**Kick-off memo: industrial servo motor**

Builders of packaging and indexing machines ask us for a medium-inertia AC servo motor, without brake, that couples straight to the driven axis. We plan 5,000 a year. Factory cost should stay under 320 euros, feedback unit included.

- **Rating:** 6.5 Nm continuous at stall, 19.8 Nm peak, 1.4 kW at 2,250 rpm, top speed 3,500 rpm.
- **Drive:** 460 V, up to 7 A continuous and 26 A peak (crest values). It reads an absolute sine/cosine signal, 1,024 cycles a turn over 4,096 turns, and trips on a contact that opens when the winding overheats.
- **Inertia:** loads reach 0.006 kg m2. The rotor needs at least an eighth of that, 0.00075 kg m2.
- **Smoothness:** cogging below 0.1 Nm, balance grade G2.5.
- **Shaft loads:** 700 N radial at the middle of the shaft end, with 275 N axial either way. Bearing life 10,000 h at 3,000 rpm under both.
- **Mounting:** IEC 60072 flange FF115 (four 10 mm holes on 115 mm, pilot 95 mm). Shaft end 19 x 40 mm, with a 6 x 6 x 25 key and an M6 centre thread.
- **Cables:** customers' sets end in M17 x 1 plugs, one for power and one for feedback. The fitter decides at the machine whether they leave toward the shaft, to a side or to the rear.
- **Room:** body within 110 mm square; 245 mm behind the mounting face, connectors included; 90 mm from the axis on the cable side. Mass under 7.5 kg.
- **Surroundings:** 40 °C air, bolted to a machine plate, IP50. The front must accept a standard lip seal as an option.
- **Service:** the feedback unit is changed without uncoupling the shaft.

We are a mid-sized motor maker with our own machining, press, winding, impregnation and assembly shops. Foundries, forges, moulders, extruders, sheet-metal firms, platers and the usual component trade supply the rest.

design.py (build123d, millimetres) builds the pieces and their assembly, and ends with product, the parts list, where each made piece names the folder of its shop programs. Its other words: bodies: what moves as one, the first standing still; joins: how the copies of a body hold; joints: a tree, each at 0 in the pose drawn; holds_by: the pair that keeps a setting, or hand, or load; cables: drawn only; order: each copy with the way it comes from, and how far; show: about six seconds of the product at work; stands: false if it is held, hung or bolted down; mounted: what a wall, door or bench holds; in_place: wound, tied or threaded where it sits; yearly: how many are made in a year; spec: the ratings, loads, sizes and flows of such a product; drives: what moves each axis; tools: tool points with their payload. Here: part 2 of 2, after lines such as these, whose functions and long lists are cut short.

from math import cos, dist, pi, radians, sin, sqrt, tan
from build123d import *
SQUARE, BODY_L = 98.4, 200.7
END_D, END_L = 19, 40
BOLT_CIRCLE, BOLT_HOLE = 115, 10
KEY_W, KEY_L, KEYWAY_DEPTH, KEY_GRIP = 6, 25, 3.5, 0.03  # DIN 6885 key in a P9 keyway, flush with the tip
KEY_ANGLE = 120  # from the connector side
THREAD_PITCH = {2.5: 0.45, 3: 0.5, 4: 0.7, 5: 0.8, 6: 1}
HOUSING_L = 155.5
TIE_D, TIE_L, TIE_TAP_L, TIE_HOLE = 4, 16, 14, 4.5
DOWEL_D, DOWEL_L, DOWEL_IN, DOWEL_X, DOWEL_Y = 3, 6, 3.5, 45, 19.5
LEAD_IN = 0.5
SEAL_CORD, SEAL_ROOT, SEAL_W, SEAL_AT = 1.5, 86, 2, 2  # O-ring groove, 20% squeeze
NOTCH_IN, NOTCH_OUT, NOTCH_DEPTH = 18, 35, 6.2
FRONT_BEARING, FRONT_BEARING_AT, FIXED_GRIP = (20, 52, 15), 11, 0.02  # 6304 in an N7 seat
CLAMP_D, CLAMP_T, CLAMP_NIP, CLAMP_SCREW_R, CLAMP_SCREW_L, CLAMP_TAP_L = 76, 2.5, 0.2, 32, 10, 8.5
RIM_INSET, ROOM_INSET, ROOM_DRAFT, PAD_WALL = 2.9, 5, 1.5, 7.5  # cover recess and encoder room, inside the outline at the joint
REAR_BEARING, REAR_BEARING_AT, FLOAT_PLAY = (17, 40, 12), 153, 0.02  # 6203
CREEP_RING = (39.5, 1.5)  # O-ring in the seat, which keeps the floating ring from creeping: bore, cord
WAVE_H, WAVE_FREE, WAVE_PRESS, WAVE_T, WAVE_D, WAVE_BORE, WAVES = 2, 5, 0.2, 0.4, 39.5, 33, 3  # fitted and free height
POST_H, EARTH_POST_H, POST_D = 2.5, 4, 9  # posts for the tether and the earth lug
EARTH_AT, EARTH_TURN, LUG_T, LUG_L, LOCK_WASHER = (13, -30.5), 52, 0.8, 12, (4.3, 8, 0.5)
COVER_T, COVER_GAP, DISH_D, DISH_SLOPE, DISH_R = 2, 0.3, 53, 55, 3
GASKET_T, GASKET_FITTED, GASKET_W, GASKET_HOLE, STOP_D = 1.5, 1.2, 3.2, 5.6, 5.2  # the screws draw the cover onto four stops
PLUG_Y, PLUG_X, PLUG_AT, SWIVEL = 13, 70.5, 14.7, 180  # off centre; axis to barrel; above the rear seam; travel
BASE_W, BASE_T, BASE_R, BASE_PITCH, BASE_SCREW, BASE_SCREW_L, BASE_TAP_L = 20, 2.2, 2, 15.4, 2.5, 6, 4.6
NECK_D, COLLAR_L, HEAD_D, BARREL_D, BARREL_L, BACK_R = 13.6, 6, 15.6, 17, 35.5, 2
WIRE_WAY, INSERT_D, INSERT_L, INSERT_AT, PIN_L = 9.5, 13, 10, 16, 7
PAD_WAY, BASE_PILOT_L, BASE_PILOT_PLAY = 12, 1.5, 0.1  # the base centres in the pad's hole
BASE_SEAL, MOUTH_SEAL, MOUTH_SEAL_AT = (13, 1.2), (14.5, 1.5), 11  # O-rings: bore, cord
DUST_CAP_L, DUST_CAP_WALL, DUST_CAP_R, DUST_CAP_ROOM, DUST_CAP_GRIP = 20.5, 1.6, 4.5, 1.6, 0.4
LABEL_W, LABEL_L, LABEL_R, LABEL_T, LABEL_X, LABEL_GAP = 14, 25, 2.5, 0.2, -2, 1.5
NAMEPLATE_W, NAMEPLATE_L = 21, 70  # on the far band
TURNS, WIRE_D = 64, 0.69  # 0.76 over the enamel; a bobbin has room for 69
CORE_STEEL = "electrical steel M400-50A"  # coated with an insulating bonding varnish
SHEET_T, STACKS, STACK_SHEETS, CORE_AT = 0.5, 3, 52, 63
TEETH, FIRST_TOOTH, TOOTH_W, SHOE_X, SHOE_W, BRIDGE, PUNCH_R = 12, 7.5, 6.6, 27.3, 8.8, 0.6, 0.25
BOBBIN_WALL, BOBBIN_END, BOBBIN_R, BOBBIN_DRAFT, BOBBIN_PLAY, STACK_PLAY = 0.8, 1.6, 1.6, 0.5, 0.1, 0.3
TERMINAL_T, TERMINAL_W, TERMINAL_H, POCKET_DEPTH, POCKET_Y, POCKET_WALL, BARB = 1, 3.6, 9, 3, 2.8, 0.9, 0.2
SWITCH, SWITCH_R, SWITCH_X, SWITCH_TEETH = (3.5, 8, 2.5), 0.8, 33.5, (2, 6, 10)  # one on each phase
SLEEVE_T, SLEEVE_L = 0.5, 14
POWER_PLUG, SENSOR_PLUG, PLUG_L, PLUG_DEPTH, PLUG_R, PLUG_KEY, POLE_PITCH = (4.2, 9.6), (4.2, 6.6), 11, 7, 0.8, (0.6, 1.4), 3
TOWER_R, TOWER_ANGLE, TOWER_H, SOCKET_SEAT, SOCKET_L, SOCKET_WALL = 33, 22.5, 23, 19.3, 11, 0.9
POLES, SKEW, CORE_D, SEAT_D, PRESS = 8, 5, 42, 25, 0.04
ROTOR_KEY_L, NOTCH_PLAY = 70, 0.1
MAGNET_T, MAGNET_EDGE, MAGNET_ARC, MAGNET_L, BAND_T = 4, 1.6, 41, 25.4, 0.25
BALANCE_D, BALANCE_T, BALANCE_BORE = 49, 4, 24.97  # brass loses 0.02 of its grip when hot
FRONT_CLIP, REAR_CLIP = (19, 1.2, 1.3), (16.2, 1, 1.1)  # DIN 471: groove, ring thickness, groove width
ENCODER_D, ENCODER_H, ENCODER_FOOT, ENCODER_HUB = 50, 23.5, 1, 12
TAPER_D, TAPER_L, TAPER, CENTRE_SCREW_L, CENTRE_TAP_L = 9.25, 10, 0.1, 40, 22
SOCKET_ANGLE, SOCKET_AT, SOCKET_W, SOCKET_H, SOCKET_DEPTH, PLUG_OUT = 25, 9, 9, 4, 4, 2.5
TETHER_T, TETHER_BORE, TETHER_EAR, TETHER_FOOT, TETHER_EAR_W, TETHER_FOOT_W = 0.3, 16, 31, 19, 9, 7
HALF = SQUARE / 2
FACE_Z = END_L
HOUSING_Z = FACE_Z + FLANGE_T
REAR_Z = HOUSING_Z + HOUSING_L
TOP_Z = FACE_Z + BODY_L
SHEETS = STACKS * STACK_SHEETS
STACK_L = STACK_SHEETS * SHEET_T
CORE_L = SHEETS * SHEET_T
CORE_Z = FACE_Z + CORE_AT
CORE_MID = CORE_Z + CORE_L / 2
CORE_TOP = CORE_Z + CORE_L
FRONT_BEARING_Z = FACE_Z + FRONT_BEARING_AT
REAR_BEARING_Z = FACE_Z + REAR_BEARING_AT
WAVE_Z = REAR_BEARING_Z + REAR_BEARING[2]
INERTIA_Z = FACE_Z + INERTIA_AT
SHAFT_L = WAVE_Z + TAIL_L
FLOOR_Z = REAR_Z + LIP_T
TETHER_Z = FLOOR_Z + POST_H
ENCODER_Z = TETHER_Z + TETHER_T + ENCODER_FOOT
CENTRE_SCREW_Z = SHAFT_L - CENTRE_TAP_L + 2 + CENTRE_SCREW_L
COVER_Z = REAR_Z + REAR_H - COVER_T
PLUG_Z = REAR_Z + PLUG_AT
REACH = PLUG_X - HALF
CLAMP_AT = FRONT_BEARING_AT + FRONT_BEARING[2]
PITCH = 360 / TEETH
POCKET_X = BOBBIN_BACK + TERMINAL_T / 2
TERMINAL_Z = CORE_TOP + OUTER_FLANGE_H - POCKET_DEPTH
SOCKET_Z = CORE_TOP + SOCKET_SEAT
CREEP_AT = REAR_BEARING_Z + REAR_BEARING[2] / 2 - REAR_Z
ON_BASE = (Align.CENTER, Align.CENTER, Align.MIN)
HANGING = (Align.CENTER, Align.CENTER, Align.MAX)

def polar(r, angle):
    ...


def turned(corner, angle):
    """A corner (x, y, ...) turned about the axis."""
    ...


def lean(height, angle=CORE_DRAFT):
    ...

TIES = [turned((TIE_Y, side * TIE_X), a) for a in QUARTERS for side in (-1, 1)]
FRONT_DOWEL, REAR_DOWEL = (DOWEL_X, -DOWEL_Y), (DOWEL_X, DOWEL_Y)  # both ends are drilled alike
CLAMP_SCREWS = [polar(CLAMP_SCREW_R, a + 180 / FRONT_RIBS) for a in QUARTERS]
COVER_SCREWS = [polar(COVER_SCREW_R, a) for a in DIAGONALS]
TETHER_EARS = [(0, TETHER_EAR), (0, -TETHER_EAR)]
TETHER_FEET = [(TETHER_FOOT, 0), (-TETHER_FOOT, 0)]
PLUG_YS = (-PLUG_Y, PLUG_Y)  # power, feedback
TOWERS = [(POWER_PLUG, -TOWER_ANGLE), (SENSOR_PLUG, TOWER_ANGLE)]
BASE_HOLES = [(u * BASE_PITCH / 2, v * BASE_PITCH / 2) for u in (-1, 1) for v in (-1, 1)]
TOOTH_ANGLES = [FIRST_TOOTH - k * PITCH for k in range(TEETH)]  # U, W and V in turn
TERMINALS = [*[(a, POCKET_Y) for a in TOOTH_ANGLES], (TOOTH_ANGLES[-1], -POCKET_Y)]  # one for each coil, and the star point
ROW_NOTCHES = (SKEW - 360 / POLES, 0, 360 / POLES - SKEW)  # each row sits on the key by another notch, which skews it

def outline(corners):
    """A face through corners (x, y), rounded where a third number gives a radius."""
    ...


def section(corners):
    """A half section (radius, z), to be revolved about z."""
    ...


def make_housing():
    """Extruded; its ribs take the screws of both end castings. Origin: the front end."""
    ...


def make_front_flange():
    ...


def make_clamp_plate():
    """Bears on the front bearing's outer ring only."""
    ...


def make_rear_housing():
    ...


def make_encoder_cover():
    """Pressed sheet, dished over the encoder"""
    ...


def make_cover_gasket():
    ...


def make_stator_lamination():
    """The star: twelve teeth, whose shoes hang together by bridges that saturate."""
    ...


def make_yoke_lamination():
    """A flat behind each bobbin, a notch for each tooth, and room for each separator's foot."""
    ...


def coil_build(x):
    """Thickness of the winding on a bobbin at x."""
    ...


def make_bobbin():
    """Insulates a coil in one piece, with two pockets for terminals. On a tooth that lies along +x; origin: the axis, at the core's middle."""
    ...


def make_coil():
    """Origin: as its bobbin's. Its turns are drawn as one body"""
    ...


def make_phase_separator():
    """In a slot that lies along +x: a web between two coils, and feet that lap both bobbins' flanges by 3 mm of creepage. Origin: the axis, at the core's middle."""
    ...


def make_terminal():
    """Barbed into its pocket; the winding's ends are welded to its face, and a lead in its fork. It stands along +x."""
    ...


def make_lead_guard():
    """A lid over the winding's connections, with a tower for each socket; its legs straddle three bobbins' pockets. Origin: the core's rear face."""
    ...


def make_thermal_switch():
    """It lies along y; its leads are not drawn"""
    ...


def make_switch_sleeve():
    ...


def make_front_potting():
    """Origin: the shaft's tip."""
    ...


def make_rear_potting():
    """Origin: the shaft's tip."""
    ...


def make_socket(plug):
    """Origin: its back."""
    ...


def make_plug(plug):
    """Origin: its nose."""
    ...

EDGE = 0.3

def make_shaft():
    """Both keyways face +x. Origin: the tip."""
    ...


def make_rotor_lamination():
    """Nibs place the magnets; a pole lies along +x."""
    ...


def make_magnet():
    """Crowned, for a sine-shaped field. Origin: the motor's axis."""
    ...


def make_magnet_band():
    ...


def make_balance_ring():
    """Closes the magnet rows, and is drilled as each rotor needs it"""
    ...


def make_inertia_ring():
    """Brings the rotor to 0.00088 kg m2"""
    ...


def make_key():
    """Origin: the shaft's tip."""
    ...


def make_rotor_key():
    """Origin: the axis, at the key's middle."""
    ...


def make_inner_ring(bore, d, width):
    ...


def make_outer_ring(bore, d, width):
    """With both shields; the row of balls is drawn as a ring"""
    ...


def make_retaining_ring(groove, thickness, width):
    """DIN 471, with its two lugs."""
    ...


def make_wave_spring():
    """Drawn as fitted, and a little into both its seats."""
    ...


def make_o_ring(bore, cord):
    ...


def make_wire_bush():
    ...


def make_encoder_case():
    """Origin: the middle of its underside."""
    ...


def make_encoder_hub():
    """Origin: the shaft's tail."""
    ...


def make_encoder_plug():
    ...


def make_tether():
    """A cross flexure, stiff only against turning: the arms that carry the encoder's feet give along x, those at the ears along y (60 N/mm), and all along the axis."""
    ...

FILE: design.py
def make_connector_base():
    """Its axis is x. Origin: the pad."""
    way, pilot, (seal, cord) = WIRE_WAY / 2, (PAD_WAY - BASE_PILOT_PLAY) / 2, BASE_SEAL
    with BuildPart() as base:
        with BuildSketch(Plane.YZ):
            RectangleRounded(BASE_W, BASE_W, BASE_R)
            with Locations(*BASE_HOLES):
                Circle(BASE_SCREW / 2 + 0.1, mode=Mode.SUBTRACT)
        extrude(amount=BASE_T)
        revolve(outline([(0, 0), (0, NECK_D / 2), (COLLAR_L - EDGE, NECK_D / 2), (COLLAR_L, NECK_D / 2 - EDGE), (COLLAR_L, 0)]), Axis.X)
        # Pilot, wire way, the swivel's seat and the seal's groove
        revolve(outline([(0, way), (0, pilot), (EDGE - BASE_PILOT_L, pilot), (-BASE_PILOT_L, pilot - EDGE), (-BASE_PILOT_L, way + EDGE), (EDGE - BASE_PILOT_L, way)]), Axis.X)
        revolve(outline([(0, 0), (0, way), (2, way), (2, way + 1.3), (3.5, way + 1.3), (3.5, way + 0.8), (COLLAR_L, way + 0.8), (COLLAR_L, 0)]), Axis.X, mode=Mode.SUBTRACT)
        revolve(outline([(0, seal / 2), (0.75 * cord, seal / 2), (0.75 * cord, seal / 2 + 1.4 * cord), (0, seal / 2 + 1.4 * cord)]), Axis.X, mode=Mode.SUBTRACT)
    return base.part


def make_connector_elbow():
    """It swivels about x; the mouth points to -z. Origin: the pad."""
    way, r, neck, head, seal = WIRE_WAY / 2, BARREL_D / 2, NECK_D / 2, HEAD_D / 2, MOUTH_SEAL[0] / 2
    groove, insert = MOUTH_SEAL_AT - BARREL_L, INSERT_D / 2
    barrel = section([(0, -BARREL_L), (r - LEAD_IN, -BARREL_L), (r, LEAD_IN - BARREL_L), (r, groove - 1), (seal, groove - 1), (seal, groove + 1), (r, groove + 1),
                      (r, head + EDGE / 2, BACK_R), (0, head + EDGE / 2)])
    room = section([(0, -BARREL_L), (insert, -BARREL_L), (insert, -INSERT_AT), (insert - 0.5, -INSERT_AT), (insert - 0.5, 0), (way - 1, way - 1), (0, way - 1)])
    to_barrel, barrel_axis = Pos(REACH, 0, 0), Axis((REACH, 0, 0), (0, 0, 1))
    with BuildPart() as elbow:
        revolve(to_barrel * barrel, barrel_axis)
        with BuildSketch(Plane.YZ):  # the back is arched over the neck
            with Locations((0, head + EDGE - BARREL_L)):
                SlotOverall(2 * BARREL_L, BARREL_D + 1, rotation=90)
            with Locations((0, -BARREL_L)):
                Rectangle(2 * BARREL_D, BARREL_L)
        extrude(amount=2 * REACH, mode=Mode.INTERSECT)
        revolve(outline([(2, 0), (2, way + 1.28), (3.48, way + 1.28), (3.48, way + 0.78), (COLLAR_L, way + 0.78), (COLLAR_L, neck - EDGE), (COLLAR_L + EDGE, neck),
                         (REACH - r - 1, neck), (REACH - r - 1, head, 0.5), (REACH, head), (REACH, 0)]), Axis.X)
        revolve(to_barrel * room, barrel_axis, mode=Mode.SUBTRACT)
        revolve(outline([(0, 0), (0, way), (REACH, way), (REACH, 0)]), Axis.X, mode=Mode.SUBTRACT)
    return elbow.part


def make_insert(pin_d, rings):
    """Contact insert with a keyway; rings: radius and number of pins. Origin: its back."""
    with BuildPart() as insert:
        Cylinder(INSERT_D / 2, INSERT_L, align=HANGING)
        with Locations((INSERT_D / 2, 0, -INSERT_L)):
            Box(1.6, 1.6, INSERT_L, mode=Mode.SUBTRACT)
        with BuildSketch(Plane.XY.offset(-INSERT_L)):
            for radius, count in rings:
                with PolarLocations(radius, count, 180 / count):
                    Circle(pin_d / 2)
        extrude(amount=-PIN_L)
    return insert.part


def make_dust_cap():
    """Origin: the inside of its closed end."""
    r, t, top = (BARREL_D - DUST_CAP_GRIP) / 2, DUST_CAP_WALL, DUST_CAP_L - DUST_CAP_WALL
    with BuildPart() as cap:
        revolve(section([(0, 0), (0, -t), (r + t, -t, DUST_CAP_R), (r + t, top, 0.8), (r, top), (r, 0, DUST_CAP_R - t)]), Axis.Z)
    return cap.part


def make_earth_lug():
    with BuildPart() as lug:
        with BuildSketch():
            Circle(4)
            Rectangle(LUG_L, 3.4, align=(Align.MIN, Align.CENTER))
            Circle(2.15, mode=Mode.SUBTRACT)
        extrude(amount=LUG_T)
        with Locations((LUG_L, 0, 1.8)):
            Cylinder(1.8, 6, rotation=(0, 90, 0), align=HANGING)
    return lug.part


def label(width, length):
    with BuildPart() as film:
        with BuildSketch():
            RectangleRounded(width, length, LABEL_R)
        extrude(amount=LABEL_T)
    return film.part


def make_warning_label():
    return label(LABEL_W, LABEL_L)


def make_nameplate():
    return label(NAMEPLATE_W, NAMEPLATE_L)


def make_screw(d, length, head_d, head_h, key, button=False):
    """ISO 4762, or ISO 7380 with its domed head."""
    tip, r = 0.12 * d, head_d / 2
    head = [(r, 0.15 * head_h), (0.8 * r, 0.7 * head_h), (0.6 * key + 0.1, head_h)] if button else [(r, 0.9 * head_h), (r - 0.1 * head_h, head_h)]
    with BuildPart() as screw:
        revolve(section([(0, -length), (d / 2 - tip, -length), (d / 2, tip - length), (d / 2, 0), (r, 0), *head, (0, head_h)]), Axis.Z)
        with BuildSketch(Plane.XY.offset(head_h)):
            RegularPolygon(key / 2, 6, major_radius=False)
        extrude(amount=-0.55 * head_h, mode=Mode.SUBTRACT)
    return screw.part


def make_lock_washer():
    bore, d, t = LOCK_WASHER
    with BuildPart() as washer:
        with BuildSketch():
            Circle(d / 2)
            Circle(bore / 2, mode=Mode.SUBTRACT)
            with PolarLocations(d / 2, 8):
                Rectangle(1.8, 1, mode=Mode.SUBTRACT)
        extrude(amount=t)
    return washer.part


def make_dowel(d, length):
    with BuildPart() as dowel:
        Cylinder(d / 2, length, align=ON_BASE)
        chamfer(dowel.edges().filter_by(GeomType.CIRCLE), EDGE)
    return dowel.part


def about(angle, z=0):
    return Pos(0, 0, z) * Rot(0, 0, angle)


def coil_top(x):
    return CORE_TOP + BOBBIN_END + coil_build(x)


def row_angle(row):
    return KEY_ANGLE - ROW_NOTCHES[row]


FLIP = Rot(180, 0, 0)
PADS = [Pos(HALF, y, PLUG_Z) for y in PLUG_YS]
BARRELS = [Pos(PLUG_X, y, PLUG_Z) for y in PLUG_YS]
BOBBIN_PLACES = [about(a, CORE_MID) for a in TOOTH_ANGLES]
SEPARATOR_PLACES = [about(a + PITCH / 2, CORE_MID) for a in TOOTH_ANGLES]
TERMINAL_PLACES = [about(a, TERMINAL_Z) * Pos(POCKET_X + TERMINAL_T / 2, y, 0) * Rot(0, -90, 0) for a, y in TERMINALS]
SWITCH_PLACES = [about(TOOTH_ANGLES[k], coil_top(SWITCH_X)) * Pos(SWITCH_X, 0, 0) * Rot(0, -PITCH / 2, 0) * Pos(0, 0, SWITCH[2] / 2 + SLEEVE_T) for k in SWITCH_TEETH]
POWER_PLACE, SENSOR_PLACE = [about(angle, SOCKET_Z) * Pos(TOWER_R, 0, 0) for _, angle in TOWERS]
IN_SOCKET = Pos(0, 0, SOCKET_L - PLUG_DEPTH)
LUG_PLACE = Pos(*EARTH_AT, FLOOR_Z + EARTH_POST_H) * Rot(0, 0, EARTH_TURN)
PLUG_PLACE = about(SOCKET_ANGLE, ENCODER_Z + SOCKET_AT) * Pos(ENCODER_D / 2 - SOCKET_DEPTH, 0, 0)

if __name__ == "__main__":
    stator_lamination, yoke_lamination, rotor_lamination, magnet = make_stator_lamination(), make_yoke_lamination(), make_rotor_lamination(), make_magnet()
    bobbin, coil, separator, terminal, switch, sleeve = make_bobbin(), make_coil(), make_phase_separator(), make_terminal(), make_thermal_switch(), make_switch_sleeve()
    balance_ring, dowel, body_seal = make_balance_ring(), make_dowel(DOWEL_D, DOWEL_L), make_o_ring(SEAL_ROOT, SEAL_CORD)
    base, elbow, dust_cap, base_seal, mouth_seal = make_connector_base(), make_connector_elbow(), make_dust_cap(), make_o_ring(*BASE_SEAL), make_o_ring(*MOUTH_SEAL)
    flange_screw, rear_screw, clamp_screw = make_screw(TIE_D, TIE_L, 7, 4, 3), *[make_screw(TIE_D, length, 7.6, 2.2, 2.5, True) for length in (TIE_L, CLAMP_SCREW_L)]
    cover_screw, tether_screw, base_screw = make_screw(3, 8, 5.7, 1.65, 2, True), make_screw(3, 6, 5.7, 1.65, 2, True), make_screw(BASE_SCREW, BASE_SCREW_L, 4.7, 1.4, 1.5, True)
    seal_middle = SEAL_AT + SEAL_W / 2
    assembly = Compound(children=[
        Pos(0, 0, HOUSING_Z) * make_housing(),  # Housing-1
        Pos(0, 0, FACE_Z) * make_front_flange(),  # Front flange-1
        Pos(0, 0, REAR_Z) * make_rear_housing(),  # Rear housing-1
        Pos(0, 0, COVER_Z) * make_encoder_cover(),  # Encoder cover-1
        Pos(0, 0, COVER_Z - (GASKET_T + GASKET_FITTED) / 2) * make_cover_gasket(),  # Cover gasket-1
        *[Pos(0, 0, z) * body_seal for z in (HOUSING_Z + seal_middle, REAR_Z - seal_middle)],  # Body O-ring
        *[Pos(*pin, z) * dowel for pin, z in ((FRONT_DOWEL, HOUSING_Z + DOWEL_IN + 0.3 - DOWEL_L), (REAR_DOWEL, REAR_Z - DOWEL_IN - 0.3))],  # Dowel
        *[Pos(x, y, FACE_Z + NOTCH_DEPTH) * FLIP * flange_screw for x, y in TIES],  # Flange screw
        *[Pos(x, y, FLOOR_Z) * rear_screw for x, y in TIES],  # Rear screw
        *[Pos(x, y, COVER_Z + COVER_T) * cover_screw for x, y in COVER_SCREWS],  # Cover screw
        *[about(FIRST_TOOTH, CORE_Z + k * SHEET_T) * stator_lamination for k in range(SHEETS)],  # Stator lamination
        *[about(FIRST_TOOTH, CORE_Z + k * SHEET_T) * yoke_lamination for k in range(SHEETS)],  # Yoke lamination
        *[place * bobbin for place in BOBBIN_PLACES],  # Bobbin
        *[place * coil for place in BOBBIN_PLACES],  # Coil
        *[place * separator for place in SEPARATOR_PLACES],  # Phase separator
        *[place * terminal for place in TERMINAL_PLACES],  # Terminal
        *[place * switch for place in SWITCH_PLACES],  # Thermal switch
        *[place * sleeve for place in SWITCH_PLACES],  # Switch sleeve
        Pos(0, 0, CORE_TOP) * make_lead_guard(),  # Lead guard-1
        Pos() * make_front_potting(),  # Front potting-1
        Pos() * make_rear_potting(),  # Rear potting-1
        POWER_PLACE * make_socket(POWER_PLUG),  # Power socket-1
        POWER_PLACE * IN_SOCKET * make_plug(POWER_PLUG),  # Power plug-1
        SENSOR_PLACE * make_socket(SENSOR_PLUG),  # Sensor socket-1
        SENSOR_PLACE * IN_SOCKET * make_plug(SENSOR_PLUG),  # Sensor plug-1
        about(KEY_ANGLE) * make_shaft(),  # Shaft-1
        about(KEY_ANGLE) * make_key(),  # Key-1
        about(KEY_ANGLE, CORE_MID) * make_rotor_key(),  # Rotor key-1
        *[about(row_angle(k // STACK_SHEETS), CORE_Z + k * SHEET_T) * rotor_lamination for k in range(SHEETS)],  # Rotor lamination
        *[about(row_angle(row) + k * 360 / POLES, CORE_Z + row * STACK_L + (STACK_L - MAGNET_L) / 2) * magnet for row in range(STACKS) for k in range(POLES)],  # Magnet
        Pos(0, 0, CORE_Z) * make_magnet_band(),  # Magnet band-1
        *[Pos(0, 0, z) * balance_ring for z in (CORE_Z - BALANCE_T, CORE_TOP)],  # Balance ring
        Pos(0, 0, INERTIA_Z) * make_inertia_ring(),  # Inertia ring-1
        Pos(0, 0, FRONT_BEARING_Z) * make_inner_ring(*FRONT_BEARING),  # Front bearing inner ring-1
        Pos(0, 0, FRONT_BEARING_Z) * make_outer_ring(*FRONT_BEARING),  # Front bearing outer ring-1
        Pos(0, 0, REAR_BEARING_Z) * make_inner_ring(*REAR_BEARING),  # Rear bearing inner ring-1
        Pos(0, 0, REAR_BEARING_Z) * make_outer_ring(*REAR_BEARING),  # Rear bearing outer ring-1
        Pos(0, 0, FACE_Z + CLAMP_AT) * make_clamp_plate(),  # Clamp plate-1
        *[Pos(x, y, FACE_Z + CLAMP_AT + CLAMP_T) * clamp_screw for x, y in CLAMP_SCREWS],  # Clamp screw
        Pos(0, 0, REAR_Z + CREEP_AT) * make_o_ring(*CREEP_RING),  # Bearing O-ring-1
        Pos(0, 0, FRONT_BEARING_Z - FRONT_CLIP[1]) * make_retaining_ring(*FRONT_CLIP[:2], 2.6),  # Front retaining ring-1
        Pos(0, 0, WAVE_Z) * make_retaining_ring(*REAR_CLIP[:2], 2.3),  # Rear retaining ring-1
        Pos(0, 0, WAVE_Z - WAVE_PRESS / 2) * make_wave_spring(),  # Wave spring-1
        Pos(0, 0, ENCODER_Z) * make_encoder_case(),  # Encoder case-1
        Pos(0, 0, SHAFT_L) * make_encoder_hub(),  # Encoder hub-1
        Pos(0, 0, CENTRE_SCREW_Z) * make_screw(5, CENTRE_SCREW_L, 8.5, 5, 4),  # Encoder screw-1
        PLUG_PLACE * make_encoder_plug(),  # Encoder plug-1
        Pos(0, 0, TETHER_Z) * make_tether(),  # Tether-1
        *[Pos(x, y, TETHER_Z) * FLIP * tether_screw for x, y in TETHER_FEET],  # Tether screw
        *[Pos(x, y, TETHER_Z + TETHER_T) * tether_screw for x, y in TETHER_EARS],  # Tether screw
        LUG_PLACE * make_earth_lug(),  # Earth lug-1
        LUG_PLACE * Pos(0, 0, LUG_T) * make_lock_washer(),  # Lock washer-1
        LUG_PLACE * Pos(0, 0, LUG_T + LOCK_WASHER[2]) * make_screw(4, 8, 7, 4, 3),  # Earth screw-1
        *[pad * Pos(-BASE_PILOT_L - EDGE, 0, 0) * Rot(0, 90, 0) * make_wire_bush() for pad in PADS],  # Wire bush
        *[pad * base for pad in PADS],  # Connector base
        *[pad * elbow for pad in PADS],  # Connector elbow
        *[pad * Pos(0.375 * BASE_SEAL[1], 0, 0) * Rot(0, 90, 0) * base_seal for pad in PADS],  # Base O-ring
        *[pad * Pos(BASE_T, y, z) * Rot(0, 90, 0) * base_screw for pad in PADS for y, z in BASE_HOLES],  # Connector screw
        BARRELS[0] * Pos(0, 0, -INSERT_AT) * make_insert(2, [(3.4, 4)]),  # Power insert-1
        BARRELS[1] * Pos(0, 0, -INSERT_AT) * make_insert(0.6, [(0, 1), (2.4, 5), (4.6, 11)]),  # Feedback insert-1
        *[barrel * Pos(0, 0, MOUTH_SEAL_AT - BARREL_L) * mouth_seal for barrel in BARRELS],  # Mouth O-ring
        *[barrel * Pos(0, 0, -BARREL_L - DUST_CAP_ROOM) * dust_cap for barrel in BARRELS],  # Dust cap
        Pos(LABEL_X, -HALF, REAR_Z - LABEL_GAP - LABEL_L / 2) * Rot(90, 0, 0) * make_warning_label(),  # Warning label-1
        Pos(0, HALF, HOUSING_Z + HOUSING_L / 2) * Rot(-90, 0, 0) * make_nameplate(),  # Nameplate-1
    ])


def copies(name, first, last=None):
    return [f"{name}-{k}" for k in (range(first, last + 1) if last else range(1, first + 1))]


def made(name, material, finish, **more):
    return {name: {"folder": name.lower().replace(" ", "_"), "material": material, "finish": finish, **more}}


def bought(name, what, finish=None, material=None, grams=None, **more):
    words = {"finish": finish, "material": material, "grams": grams}
    return {name: {"bought": what, **{k: v for k, v in words.items() if v}, **more}}


def thread(d, start, way, length):
    return {"male": False, "d": d, "pitch": THREAD_PITCH[d], "from": list(start), "to": list(Vector(start) + Vector(way) * length)}


def put(names, way, travel, **more):
    return {"put": [names] if isinstance(names, str) else names, "from": list(way), "travel": travel, **more}


def radial(angle, sign=1):
    return (*polar(sign, angle), 0)


def wire(d, finish, corners, swivel=None):
    """A wire through corners, each rounded to over three diameters; past the pad it turns with its connector."""
    points = [Vector(c) for c in corners]
    ways = [(b - a).normalized() for a, b in zip(points, points[1:])]
    run = [(points[0], ways[0])]
    for point, before, after in zip(points[1:], ways, ways[1:]):
        reach = lean(3.2 * d, before.get_angle(after) / 2)
        run += [(point - before * reach, before), (point + after * reach, after)] if reach > 0.6 else [(point, (before + after).normalized())]
    run.append((points[-1], ways[-1]))
    return {"d": d, "finish": finish, "through": [[swivel if p.X > HALF + COLLAR_L else "frame", [round(v, 2) for v in p], [round(v, 3) for v in way]] for p, way in run]}


def at(r, angle, z):
    return (*polar(r, angle), z)


def to_insert(y, dy, dz):
    """Through a connector's neck and down to its insert, at a place in the bundle."""
    return [(HALF, y + dy, PLUG_Z + dz), (PLUG_X + dz, y + dy, PLUG_Z + dz), (PLUG_X + dz, y + dy, PLUG_Z - INSERT_AT)]


# Ways of the wires
PHASE_WIRE, SIGNAL_PAIR, SWITCH_WIRE = 1.8, 1.5, 1.2  # over the PTFE; a phase has 0.75 mm2, and the switches' wire has two walls
LINK_D, LINK_R, LINK_STEP = 1.6, 29.3, 3.4  # over a silicone-glass sleeve of 4 kV; the radius at which a link starts, and what it gains from tooth to tooth
TAIL_X, TAIL_Z, LINK_Z, LEAD_Z = 36.5, CORE_TOP + 9.2, CORE_TOP + 11.2, CORE_TOP + 13.3


def on_tooth(k, x, y, z):
    return turned((x, y, z), TOOTH_ANGLES[k])


def on(place, x=0, y=0, z=0):
    return (place * Pos(x, y, z)).position


def coil_tail(k):
    """From a coil's last turn to its own terminal."""
    return wire(WIRE_D, "copper", [on_tooth(k, x, POCKET_Y, z) for x, z in ((TAIL_X, coil_top(TAIL_X)), (TAIL_X, TAIL_Z), (POCKET_X, TAIL_Z))])


def spiral(k, pitches, z):
    """A coil's first turn rises, and winds outward beside its neighbours' without crossing them."""
    return [on_tooth(k, LINK_R, 0, coil_top(LINK_R)), *[at(LINK_R + LINK_STEP * n / 2, TOOTH_ANGLES[k] - PITCH * n / 2, z) for n in range(round(2 * pitches) + 1)]]


def coil_link(k):
    """To the terminal of the next coil of that phase."""
    return wire(LINK_D, "#e8dfc0 plastic", [*spiral(k, 2.5, LINK_Z), on_tooth(k + 3, POCKET_X, POCKET_Y, LINK_Z)])


def star_link(k, pitches, z):
    return wire(LINK_D, "#e8dfc0 plastic", [*spiral(k, pitches, z), on_tooth(-1, POCKET_X, -POCKET_Y, z)])


def phase_lead(k, colour):
    """From a terminal, over the links, up into the power socket."""
    pole = on(POWER_PLACE, y=(1 - k) * POLE_PITCH)
    return wire(PHASE_WIRE, colour, [on_tooth(k, POCKET_X, POCKET_Y, LEAD_Z), (pole.X, pole.Y, LEAD_Z), pole])


def switch_wire(n):
    """The three switches lie in series, round the coil ends from one pole of the sensor socket to the other."""
    middle = on(SWITCH_PLACES[0])
    r, z, poles = dist((middle.X, middle.Y), (0, 0)), middle.Z, [on(SENSOR_PLACE, y=side * POLE_PITCH / 2) for side in (-1, 1)]
    start = [on(SWITCH_PLACES[n - 1], y=-y / 2) for y in (SWITCH[1], SLEEVE_L + 1)] if n else [poles[0], (poles[0].X, poles[0].Y, z)]
    end = [on(SWITCH_PLACES[n], y=y / 2) for y in (SLEEVE_L + 1, SWITCH[1])] if n < 3 else [(poles[1].X, poles[1].Y, z), poles[1]]
    teeth = [0, *[k + 0.8 for k in SWITCH_TEETH]][n], [*[k - 0.8 for k in SWITCH_TEETH], TEETH - 1][n]
    return wire(SWITCH_WIRE, "white plastic", [*start, *[at(r, FIRST_TOOTH - PITCH * (teeth[0] + (teeth[1] - teeth[0]) * k / 4), z) for k in range(5 if n < 3 else 1)], *end])


def from_plug(d, colour, place, pole, y, dz, swivel):
    """From a stator plug's pole to a connector's insert."""
    start, dy = on(place * IN_SOCKET, y=pole * POLE_PITCH, z=PLUG_L), pole * (d + 0.3)
    return wire(d, colour, [start, (start.X, start.Y, PLUG_Z + dz), (HALF - PAD_WALL - 2, y + dy, PLUG_Z + dz), *to_insert(y, dy, dz)], swivel)


def encoder_pair(n, colour):
    across = (n - 1.5) * (SIGNAL_PAIR + 0.2)
    start, out = [on(PLUG_PLACE, SOCKET_DEPTH + PLUG_OUT + run, across) for run in (0, 4)]
    return wire(SIGNAL_PAIR, colour, [start, out, (HALF - PAD_WALL - 4, PLUG_Y + across, PLUG_Z + 1.5), *to_insert(PLUG_Y, across, 1.5)], "feedback elbow")


def earth_wire(dy, dz):
    start, out = [on(LUG_PLACE, LUG_L + run, 0, 1.8) for run in (0, 3.5)]
    return wire(PHASE_WIRE, "green plastic", [start, out, (TOWER_R - 1, out.Y, PLUG_Z + dz), (HALF - PAD_WALL - 3, dy - PLUG_Y, PLUG_Z + dz), *to_insert(-PLUG_Y, dy, dz)], "power elbow")


UP, DOWN, OUTWARD = (0, 0, 1), (0, 0, -1), (1, 0, 0)
STATOR_SHEETS, YOKE_SHEETS, ROTOR_SHEETS = copies("Stator lamination", SHEETS), copies("Yoke lamination", SHEETS), copies("Rotor lamination", SHEETS)
MAGNETS, COILS, BOBBINS, SEPARATORS = copies("Magnet", STACKS * POLES), copies("Coil", TEETH), copies("Bobbin", TEETH), copies("Phase separator", TEETH)
SWITCHES, SLEEVES = copies("Thermal switch", len(SWITCH_TEETH)), copies("Switch sleeve", len(SWITCH_TEETH))
PHASES = ("brown plastic", "blue plastic", "black plastic")  # U, W and V
RESIN = "epoxy potting compound, class H, 1 W/mK"
CONNECTOR = "rotatable right-angle receptacle M17 x 1"
ENCODER = "multi-turn sine/cosine encoder 9 V, 1024 cycles, 4096 turns, 115 C, 50 mm, taper 9.25"
THREADLOCKED = {"Housing-1": [*copies("Flange screw", len(TIES)), *copies("Rear screw", len(TIES))], "Shaft-1": ["Encoder screw-1"], "Encoder case-1": copies("Tether screw", 2),
                "Front flange-1": copies("Clamp screw", len(CLAMP_SCREWS)),
                "Rear housing-1": [*copies("Tether screw", 3, 4), *copies("Cover screw", len(COVER_SCREWS)), *copies("Connector screw", 2 * len(BASE_HOLES))]}
SIDES = ((1, "power", "Power insert-1"), (2, "feedback", "Feedback insert-1"))

product = {
    "name": "Medium-inertia AC servo motor, FF115, 6.5 Nm",
    "yearly": 5000,
    "pieces": {
        **made("Housing", "aluminium 6063-T6", "black paint", inside="aluminium",
               threads=[thread(TIE_D, (x, y, z), way, TIE_TAP_L) for x, y in TIES for z, way in ((0, UP), (HOUSING_L, DOWN))]),
        **made("Front flange", "aluminium A380", "black paint"),
        **made("Clamp plate", "structural steel S355", "zinc steel"),
        **made("Rear housing", "aluminium A380", "black paint"),
        **made("Encoder cover", "aluminium 5052-H32", "black paint"),
        **made("Cover gasket", "rubber NBR", "black rubber"),
        **made("Stator lamination", CORE_STEEL, "steel"),
        **made("Yoke lamination", CORE_STEEL, "steel"),
        **made("Bobbin", "PPS-GF40", "#c9b892 plastic"),
        **made("Lead guard", "PPS-GF40", "#c9b892 plastic"),
        **made("Phase separator", "PPSU", "#e8dfc0 plastic"),
        **made("Terminal", "brass C260", "tin"),
        **made("Shaft", "steel C45", "steel"),
        **made("Rotor lamination", CORE_STEEL, "steel"),
        **made("Balance ring", "brass C360", "brass"),
        **made("Inertia ring", "free-cutting steel 11SMnPb30", "blackened steel"),
        **made("Tether", "stainless spring steel 301", "stainless steel"),
        **made("Warning label", "PET", "white plastic"),
        **made("Nameplate", "PET", "light grey plastic"),
        **bought("Coil", f"enamelled copper winding wire {WIRE_D} mm class 200, {TURNS} turns", "copper", "copper", 41),  # only the wire is bought
        **bought("Thermal switch", "bimetal thermal switch 170 C, normally closed", "stainless steel", "stainless steel 304", 0.4),
        **bought("Switch sleeve", "two-wall polyimide sleeve, 4 kV", "#c8861e plastic", "polyimide", 0.2),
        **bought("Front potting", RESIN, "#30343a plastic", "epoxy", 70),  # with its half of what lies in the slots
        **bought("Rear potting", RESIN, "#30343a plastic", "epoxy", 110),
        **bought("Power socket", "keyed 3-pole socket, 600 V 9 A, 150 C", "white plastic", "PPS-GF40", 1),
        **bought("Power plug", "keyed 3-pole plug, 600 V 9 A, 150 C", "white plastic", "PPS-GF40", 1),
        **bought("Sensor socket", "keyed 2-pole socket, 150 C", "white plastic", "PPS-GF40", 0.7),
        **bought("Sensor plug", "keyed 2-pole plug, 150 C", "white plastic", "PPS-GF40", 0.7),
        **bought("Magnet", "NdFeB arc magnet N45UH, nickel plated", "nickel", "steel", 10),
        **bought("Magnet band", "glass-fibre and epoxy banding tape", "#b9a55c plastic", "glass fibre", 6),
        **bought("Key", f"parallel key DIN 6885 {KEY_W}x{KEY_W}x{KEY_L}", "steel", "steel C45", 7),
        **bought("Rotor key", f"parallel key DIN 6885 {KEY_W}x{KEY_W}x{ROTOR_KEY_L}", "steel", "steel C45", 19),
        **bought("Front bearing inner ring", "ball bearing 6304-2Z C3 20x52x15", "steel", "bearing steel 100Cr6", 38),
        **bought("Front bearing outer ring", "ball bearing 6304-2Z C3 20x52x15", "steel", "bearing steel 100Cr6", 106),
        **bought("Rear bearing inner ring", "ball bearing 6203-2Z C3 17x40x12", "steel", "bearing steel 100Cr6", 18),
        **bought("Rear bearing outer ring", "ball bearing 6203-2Z C3 17x40x12", "steel", "bearing steel 100Cr6", 47),
        **bought("Front retaining ring", "circlip DIN 471 20x1.2", "blackened steel", "spring steel", 1.5, flexible=True),
        **bought("Rear retaining ring", "circlip DIN 471 17x1", "blackened steel", "spring steel", 1, flexible=True),
        **bought("Wave spring", f"wave spring washer for a 40 mm bearing, {WAVE_FREE} mm free, 70 N at {WAVE_H} mm", "steel", "spring steel", 1, flexible=True),
        **bought("Encoder case", ENCODER, "aluminium", "aluminium 6061-T6", 150, threads=[thread(3, (x, y, -ENCODER_FOOT), UP, 7) for x, y in TETHER_FEET]),
        **bought("Encoder hub", ENCODER, "steel", "stainless steel 304", 30),
        **bought("Encoder plug", "keyed 8-way encoder plug, 125 C", "blue plastic", "PBT-GF30", 1),
        **bought("Connector base", CONNECTOR, "black paint", "zinc", 5),

        **bought("Connector elbow", CONNECTOR, "#1c2026 paint", "zinc", 36),
        **bought("Power insert", "M17 contact insert, 3 pins and earth, 630 V 20 A", "orange plastic", "PBT-GF30 V0", 5),
        **bought("Feedback insert", "M17 contact insert, 17 pins, 63 V", "green plastic", "PBT-GF30 V0", 4),
        **bought("Dust cap", "vinyl shipping cap 17 x 19", "#e0141e plastic", "TPE", 2.5),
        **bought("Wire bush", f"silicone cable sleeve for a {PAD_WAY} hole", "black rubber", "silicone", 0.2),
        **bought("Earth lug", "crimp ring terminal M4, 1 mm2", "tin", "copper", 1),
        **bought("Lock washer", "toothed lock washer DIN 6797 A 4.3", "zinc steel", "spring steel", 0.1),
        **bought("Body O-ring", f"ORING {SEAL_ROOT}x{SEAL_CORD}", material="rubber FKM"),
        **bought("Bearing O-ring", "ORING {}x{}".format(*CREEP_RING), material="rubber FKM"),
        **bought("Base O-ring", "ORING {}x{}".format(*BASE_SEAL)),
        **bought("Mouth O-ring", "ORING {}x{}".format(*MOUTH_SEAL)),
        **bought("Dowel", f"ISO2338 {DOWEL_D}x{DOWEL_L}"),
        **bought("Clamp screw", f"ISO7380 M{TIE_D}x{CLAMP_SCREW_L}", "blackened steel"),
        **bought("Flange screw", f"ISO4762 M{TIE_D}x{TIE_L}", "blackened steel"),
        **bought("Rear screw", f"ISO7380 M{TIE_D}x{TIE_L}", "blackened steel"),
        **bought("Cover screw", "ISO7380 M3x8", "blackened steel"),
        **bought("Tether screw", "ISO7380 M3x6"),
        **bought("Connector screw", f"ISO7380 M{BASE_SCREW}x{BASE_SCREW_L}", "blackened steel"),
        **bought("Encoder screw", f"ISO4762 M5x{CENTRE_SCREW_L}"),
        **bought("Earth screw", "ISO4762 M4x8"),
    },
    "bodies": {
        "frame": ["Housing-1"],
        "rotor": ["Shaft-1", "Key-1", "Rotor key-1", *ROTOR_SHEETS, *MAGNETS, "Magnet band-1", *copies("Balance ring", 2), "Inertia ring-1", "Front bearing inner ring-1",
                  "Rear bearing inner ring-1", "Front retaining ring-1", "Rear retaining ring-1", "Encoder hub-1", "Encoder screw-1"],
        **{f"{side} elbow": [f"Connector elbow-{n}", insert, f"Mouth O-ring-{n}", f"Dust cap-{n}"] for n, side, insert in SIDES},
    },
    "joins": [
        *[[a, b, "glue"] for sheets in (STATOR_SHEETS, YOKE_SHEETS, ROTOR_SHEETS) for a, b in zip(sheets, sheets[1:])],  # by their insulating varnish, baked
        *[[star, yoke, "press"] for star, yoke in zip(STATOR_SHEETS, YOKE_SHEETS)],  # shrunk on as one bonded stack
        *[[sheet, "Housing-1", "press"] for sheet in YOKE_SHEETS],  # shrunk in, with the housing at 170 C
        *[[sheet, "Shaft-1", "press"] for sheet in ROTOR_SHEETS],
        # The stator is potted in its housing, under vacuum. Above 120 C the housing outgrows its shrink fit: the resin then carries the torque, at 0.1 MPa, and the heat.
        *[[resin, other, "glue"] for resin, end in (("Front potting-1", 0), ("Rear potting-1", -1))
          for other in ("Housing-1", STATOR_SHEETS[end], YOKE_SHEETS[end], *BOBBINS, *COILS, *SEPARATORS)],
        *[["Rear potting-1", other, "glue"] for other in ("Lead guard-1", *SLEEVES)],
        *[[coil, bobbin, "glue"] for coil, bobbin in zip(COILS, BOBBINS)],
        *[[switch, sleeve, "glue"] for switch, sleeve in zip(SWITCHES, SLEEVES)],
        *[[socket, "Lead guard-1", "glue"] for socket in ("Power socket-1", "Sensor socket-1")],
        *[[f"Terminal-{n + 1}", BOBBINS[min(n, TEETH - 1)], "press"] for n in range(len(TERMINALS))],
        *[[magnet, ROTOR_SHEETS[k // POLES * STACK_SHEETS + STACK_SHEETS // 2], "glue"] for k, magnet in enumerate(MAGNETS)],
        *[[magnet, "Magnet band-1", "glue"] for magnet in MAGNETS],
        *[[name, "Shaft-1", "press"] for name in ("Key-1", "Rotor key-1", *copies("Balance ring", 2), "Inertia ring-1", "Front bearing inner ring-1", "Rear bearing inner ring-1")],
        ["Front bearing outer ring-1", "Front flange-1", "press"],
        *[[name, "Housing-1", "press"] for name in copies("Dowel", 2)],
        *[[screw, host, "glue"] for host, screws in THREADLOCKED.items() for screw in screws],  # a threadlocker that a hand tool undoes
        *[[plug, socket, "press"] for plug, socket in (("Encoder plug-1", "Encoder case-1"), ("Power plug-1", "Power socket-1"), ("Sensor plug-1", "Sensor socket-1"))],  # each latches
        *[[insert, f"Connector elbow-{n}", "press"] for n, _, insert in SIDES],  # it clips into its shell
        *[[name, "Rear housing-1", "press"] for name in copies("Wire bush", 2)],
        *[[f"Dust cap-{n}", f"Connector elbow-{n}", "press"] for n, _, _ in SIDES],
        *[[name, "Housing-1", "glue"] for name in ("Warning label-1", "Nameplate-1")],
    ],
    "joints": [
        {"name": "shaft", "type": "hinge", "on": "frame", "moves": "rotor", "at": [0, 0, FRONT_BEARING_Z], "axis": [0, 0, 1]},
        # Each connector swings away from its neighbour, which is in its way to the other side
        *[{"name": f"{side} swivel", "type": "hinge", "on": "frame", "moves": f"{side} elbow", "at": [HALF + COLLAR_L, y, PLUG_Z], "axis": [y / PLUG_Y, 0, 0],
           "range": [0, SWIVEL], "holds_by": [f"Connector base-{n}", f"Connector elbow-{n}"]} for (n, side, _), y in zip(SIDES, PLUG_YS)],
    ],
    "drives": [{"joint": "shaft", "by": ["Coil-1", "Magnet-1"], "rated": 6.5, "peak": 19.8, "speed": 3500 * 6, "brake": False}],  # all twelve coils on all the magnets
    "tools": [{"on": "Shaft-1", "at": [0, 0, END_L / 2], "payload_kg": 28}],  # the axial load allowed at 3000 rpm
    # The sequence U, V, W turns the shaft clockwise, seen from its end (IEC 60034-8), which is the way that the encoder counts up.
    # Winding: four coils a phase in series by their sleeved first turns; Terminal-13 is the star point. There is no brake and no fan.
    # Feedback: 9 V, 0.1 A from the drive; sine, cosine, data and supply are four twisted pairs from the encoder's plug to the feedback connector.
    # The thermal switches, one a phase, go by the sensor plug to the feedback connector and trip the drive, which also has the fuses, the emergency stop and safe torque off.
    "cables": [
        *[from_plug(PHASE_WIRE, colour, POWER_PLACE, 1 - k, -PLUG_Y, 1.2, "power elbow") for k, colour in enumerate(PHASES)], earth_wire(-1, -1.2),
        *[phase_lead(k, colour) for k, colour in enumerate(PHASES)],
        *[coil_tail(k) for k in range(TEETH)],
        *[coil_link(k) for k in range(TEETH - 3)],
        star_link(9, 2, LINK_Z + 0.5), star_link(10, 0.5, LEAD_Z), star_link(11, 0, LINK_Z - 1),
        *[switch_wire(n) for n in range(len(SWITCHES) + 1)],
        *[from_plug(SWITCH_WIRE, "white plastic", SENSOR_PLACE, pole, PLUG_Y, -1, "feedback elbow") for pole in (-0.5, 0.5)],
        *[encoder_pair(n, f"{colour} plastic") for n, colour in enumerate(("red", "yellow", "grey", "blue"))],
    ],
    "order": [
        *[{"group": f"bobbin {k + 1}", "steps": [{"put": [bobbin]}, put(copies("Terminal", k + 1, k + 1 + (k == TEETH - 1)), UP, 10), {"put": [coil], "in_place": "wound"}]}
          for k, (bobbin, coil) in enumerate(zip(BOBBINS, COILS))],
        *[{"group": f"switch {n + 1}", "steps": [{"put": [switch]}, put(sleeve, radial(TOOTH_ANGLES[k] + 90), SLEEVE_L)]}
          for n, (k, switch, sleeve) in enumerate(zip(SWITCH_TEETH, SWITCHES, SLEEVES))],
        {"group": "yoke", "steps": [{"put": YOKE_SHEETS[:1]}, *[put(sheet, UP, 5) for sheet in YOKE_SHEETS[1:]]]},
        {"group": "stator", "steps": [
            {"put": STATOR_SHEETS[:1]}, *[put(sheet, UP, 5) for sheet in STATOR_SHEETS[1:]],
            *[put(f"@bobbin {k + 1}", radial(a), 15) for k, a in enumerate(TOOTH_ANGLES)], put(SEPARATORS, DOWN, CORE_L + 15), put("@yoke", DOWN, CORE_L + 10),
            *[put(f"@switch {n + 1}", UP, 10) for n in range(len(SWITCHES))], put("Lead guard-1", UP, 20), put(["Power socket-1", "Sensor socket-1"], UP, 10)]},
        {"group": "flange", "steps": [{"put": ["Front flange-1"]}, put("Body O-ring-1", UP, 20), put(["Front bearing inner ring-1", "Front bearing outer ring-1"], UP, 20),
                                      put("Clamp plate-1", UP, 10), put(copies("Clamp screw", len(CLAMP_SCREWS)), UP, 15)]},
        {"group": "rotor", "steps": [
            {"put": ["Shaft-1"]}, put("Inertia ring-1", DOWN, CORE_Z), put("Balance ring-1", UP, SHAFT_L - CORE_Z + 10), put("Rotor key-1", radial(KEY_ANGLE), 10),
            *[put(sheet, UP, SHAFT_L - CORE_Z + 10) for sheet in ROTOR_SHEETS],  # pressed on as three bonded rows
            *[put(magnet, radial(row_angle(k // POLES) + k * 360 / POLES), 10) for k, magnet in enumerate(MAGNETS)],
            {"put": ["Magnet band-1"], "in_place": "wound"}, put("Balance ring-2", UP, 35),
            put(["Rear bearing inner ring-1", "Rear bearing outer ring-1"], UP, 20), put("Rear retaining ring-1", UP, 10),
            put("@flange", DOWN, 75), put("Front retaining ring-1", DOWN, 55)]},  # a sleeve through the seal seat presses on the inner ring, and the tail backs it
        {"group": "rear", "steps": [{"put": ["Rear housing-1"]}, put("Body O-ring-2", DOWN, 20), put("Wave spring-1", DOWN, 20), put("Bearing O-ring-1", DOWN, 15),
                                    put(copies("Wire bush", 2), OUTWARD, 10)]},
        {"group": "encoder", "steps": [{"put": ["Encoder case-1", "Encoder hub-1"]}, put("Tether-1", DOWN, 20), put(copies("Tether screw", 2), DOWN, 20)]},
        # Each connector is wired on the bench; its plugs, and the earth lug, go ahead of it through the pad's hole
        *[{"group": f"{side} connector", "steps": [{"put": [f"Connector base-{n}", f"Connector elbow-{n}"]}, put(insert, DOWN, 30), put(f"Mouth O-ring-{n}", DOWN, 15),
                                                    put(f"Base O-ring-{n}", (-1, 0, 0), 5)]} for n, side, insert in SIDES],
        {"put": ["Housing-1"]},
        put("Dowel-1", DOWN, 10), put("Dowel-2", UP, 10),
        put("@stator", UP, REAR_Z - CORE_Z + 10),
        *[{"put": [resin], "in_place": "poured"} for resin in ("Rear potting-1", "Front potting-1")],  # in one pour from the front, round a mandrel
        put("@rear", UP, 25), put(copies("Rear screw", len(TIES)), UP, 45),
        *[put(f"@{side} connector", OUTWARD, 10) for _, side, _ in SIDES],
        *[put(f"Connector screw-{k}", OUTWARD, 35) for k, (_, z) in enumerate(2 * BASE_HOLES, 1) if z > 0],
        # Each elbow is swung round for a straight driver to reach the two screws under its barrel
        *[{"put": [f"Connector screw-{k}"], "path": [[BASE_SCREW_L + 0.5, 0, 0], [0, 0, 8 * z]]} for k, (_, z) in enumerate(2 * BASE_HOLES, 1) if z < 0],
        put(["Power plug-1", "Sensor plug-1"], UP, 30),
        # Against the magnets' pull the rotor is held by its flange, and by a guide pin in its tail that runs in a bush in the rear housing's floor
        put("@rotor", DOWN, SHAFT_L - HOUSING_Z + 5), put(copies("Flange screw", len(TIES)), DOWN, 30),
        put("@encoder", UP, 45), put("Encoder screw-1", UP, 55), put(copies("Tether screw", 3, 4), UP, 35), put("Encoder plug-1", radial(SOCKET_ANGLE), SOCKET_DEPTH + 1),
        put("Earth lug-1", UP, 30), put("Lock washer-1", UP, 30), put("Earth screw-1", UP, 35),
        put("Cover gasket-1", UP, 10), put("Encoder cover-1", UP, 10), put(copies("Cover screw", len(COVER_SCREWS)), UP, 15),
        put("Key-1", radial(KEY_ANGLE), 10),
        put("Warning label-1", (0, -1, 0), 5), put("Nameplate-1", (0, 1, 0), 5), put(copies("Dust cap", 2), DOWN, 30),
    ],
    "show": [
        {"move": {"shaft": 720}, "seconds": 1.5},
        {"move": {"shaft": 450}, "seconds": 1},
        {"move": {"power swivel": SWIVEL, "feedback swivel": SWIVEL}, "seconds": 1},
        {"move": {"shaft": 1440}, "seconds": 1.5, "steady": True},
        {"move": {"power swivel": 0, "feedback swivel": 0}, "seconds": 1},
    ],
    "stands": False,
    "mounted": ["Front flange-1"],
    "spec": {"size": [None, SQUARE, TOP_Z], "grams": 6400, "volts": 460, "watts": 1400, "ip": 50, "mates": [["Front flange-1", f"PCD {BOLT_CIRCLE}"]],
             "loads": [{"joint": "shaft", "newton_metres": 19.8}, {"on": "Shaft-1", "newtons": 275, "way": [0, 0, -1], "at": [0, 0, END_L / 2]},
                       {"on": "Shaft-1", "newtons": 700, "way": [1, 0, 0], "at": [0, 0, END_L / 2]}]},
}
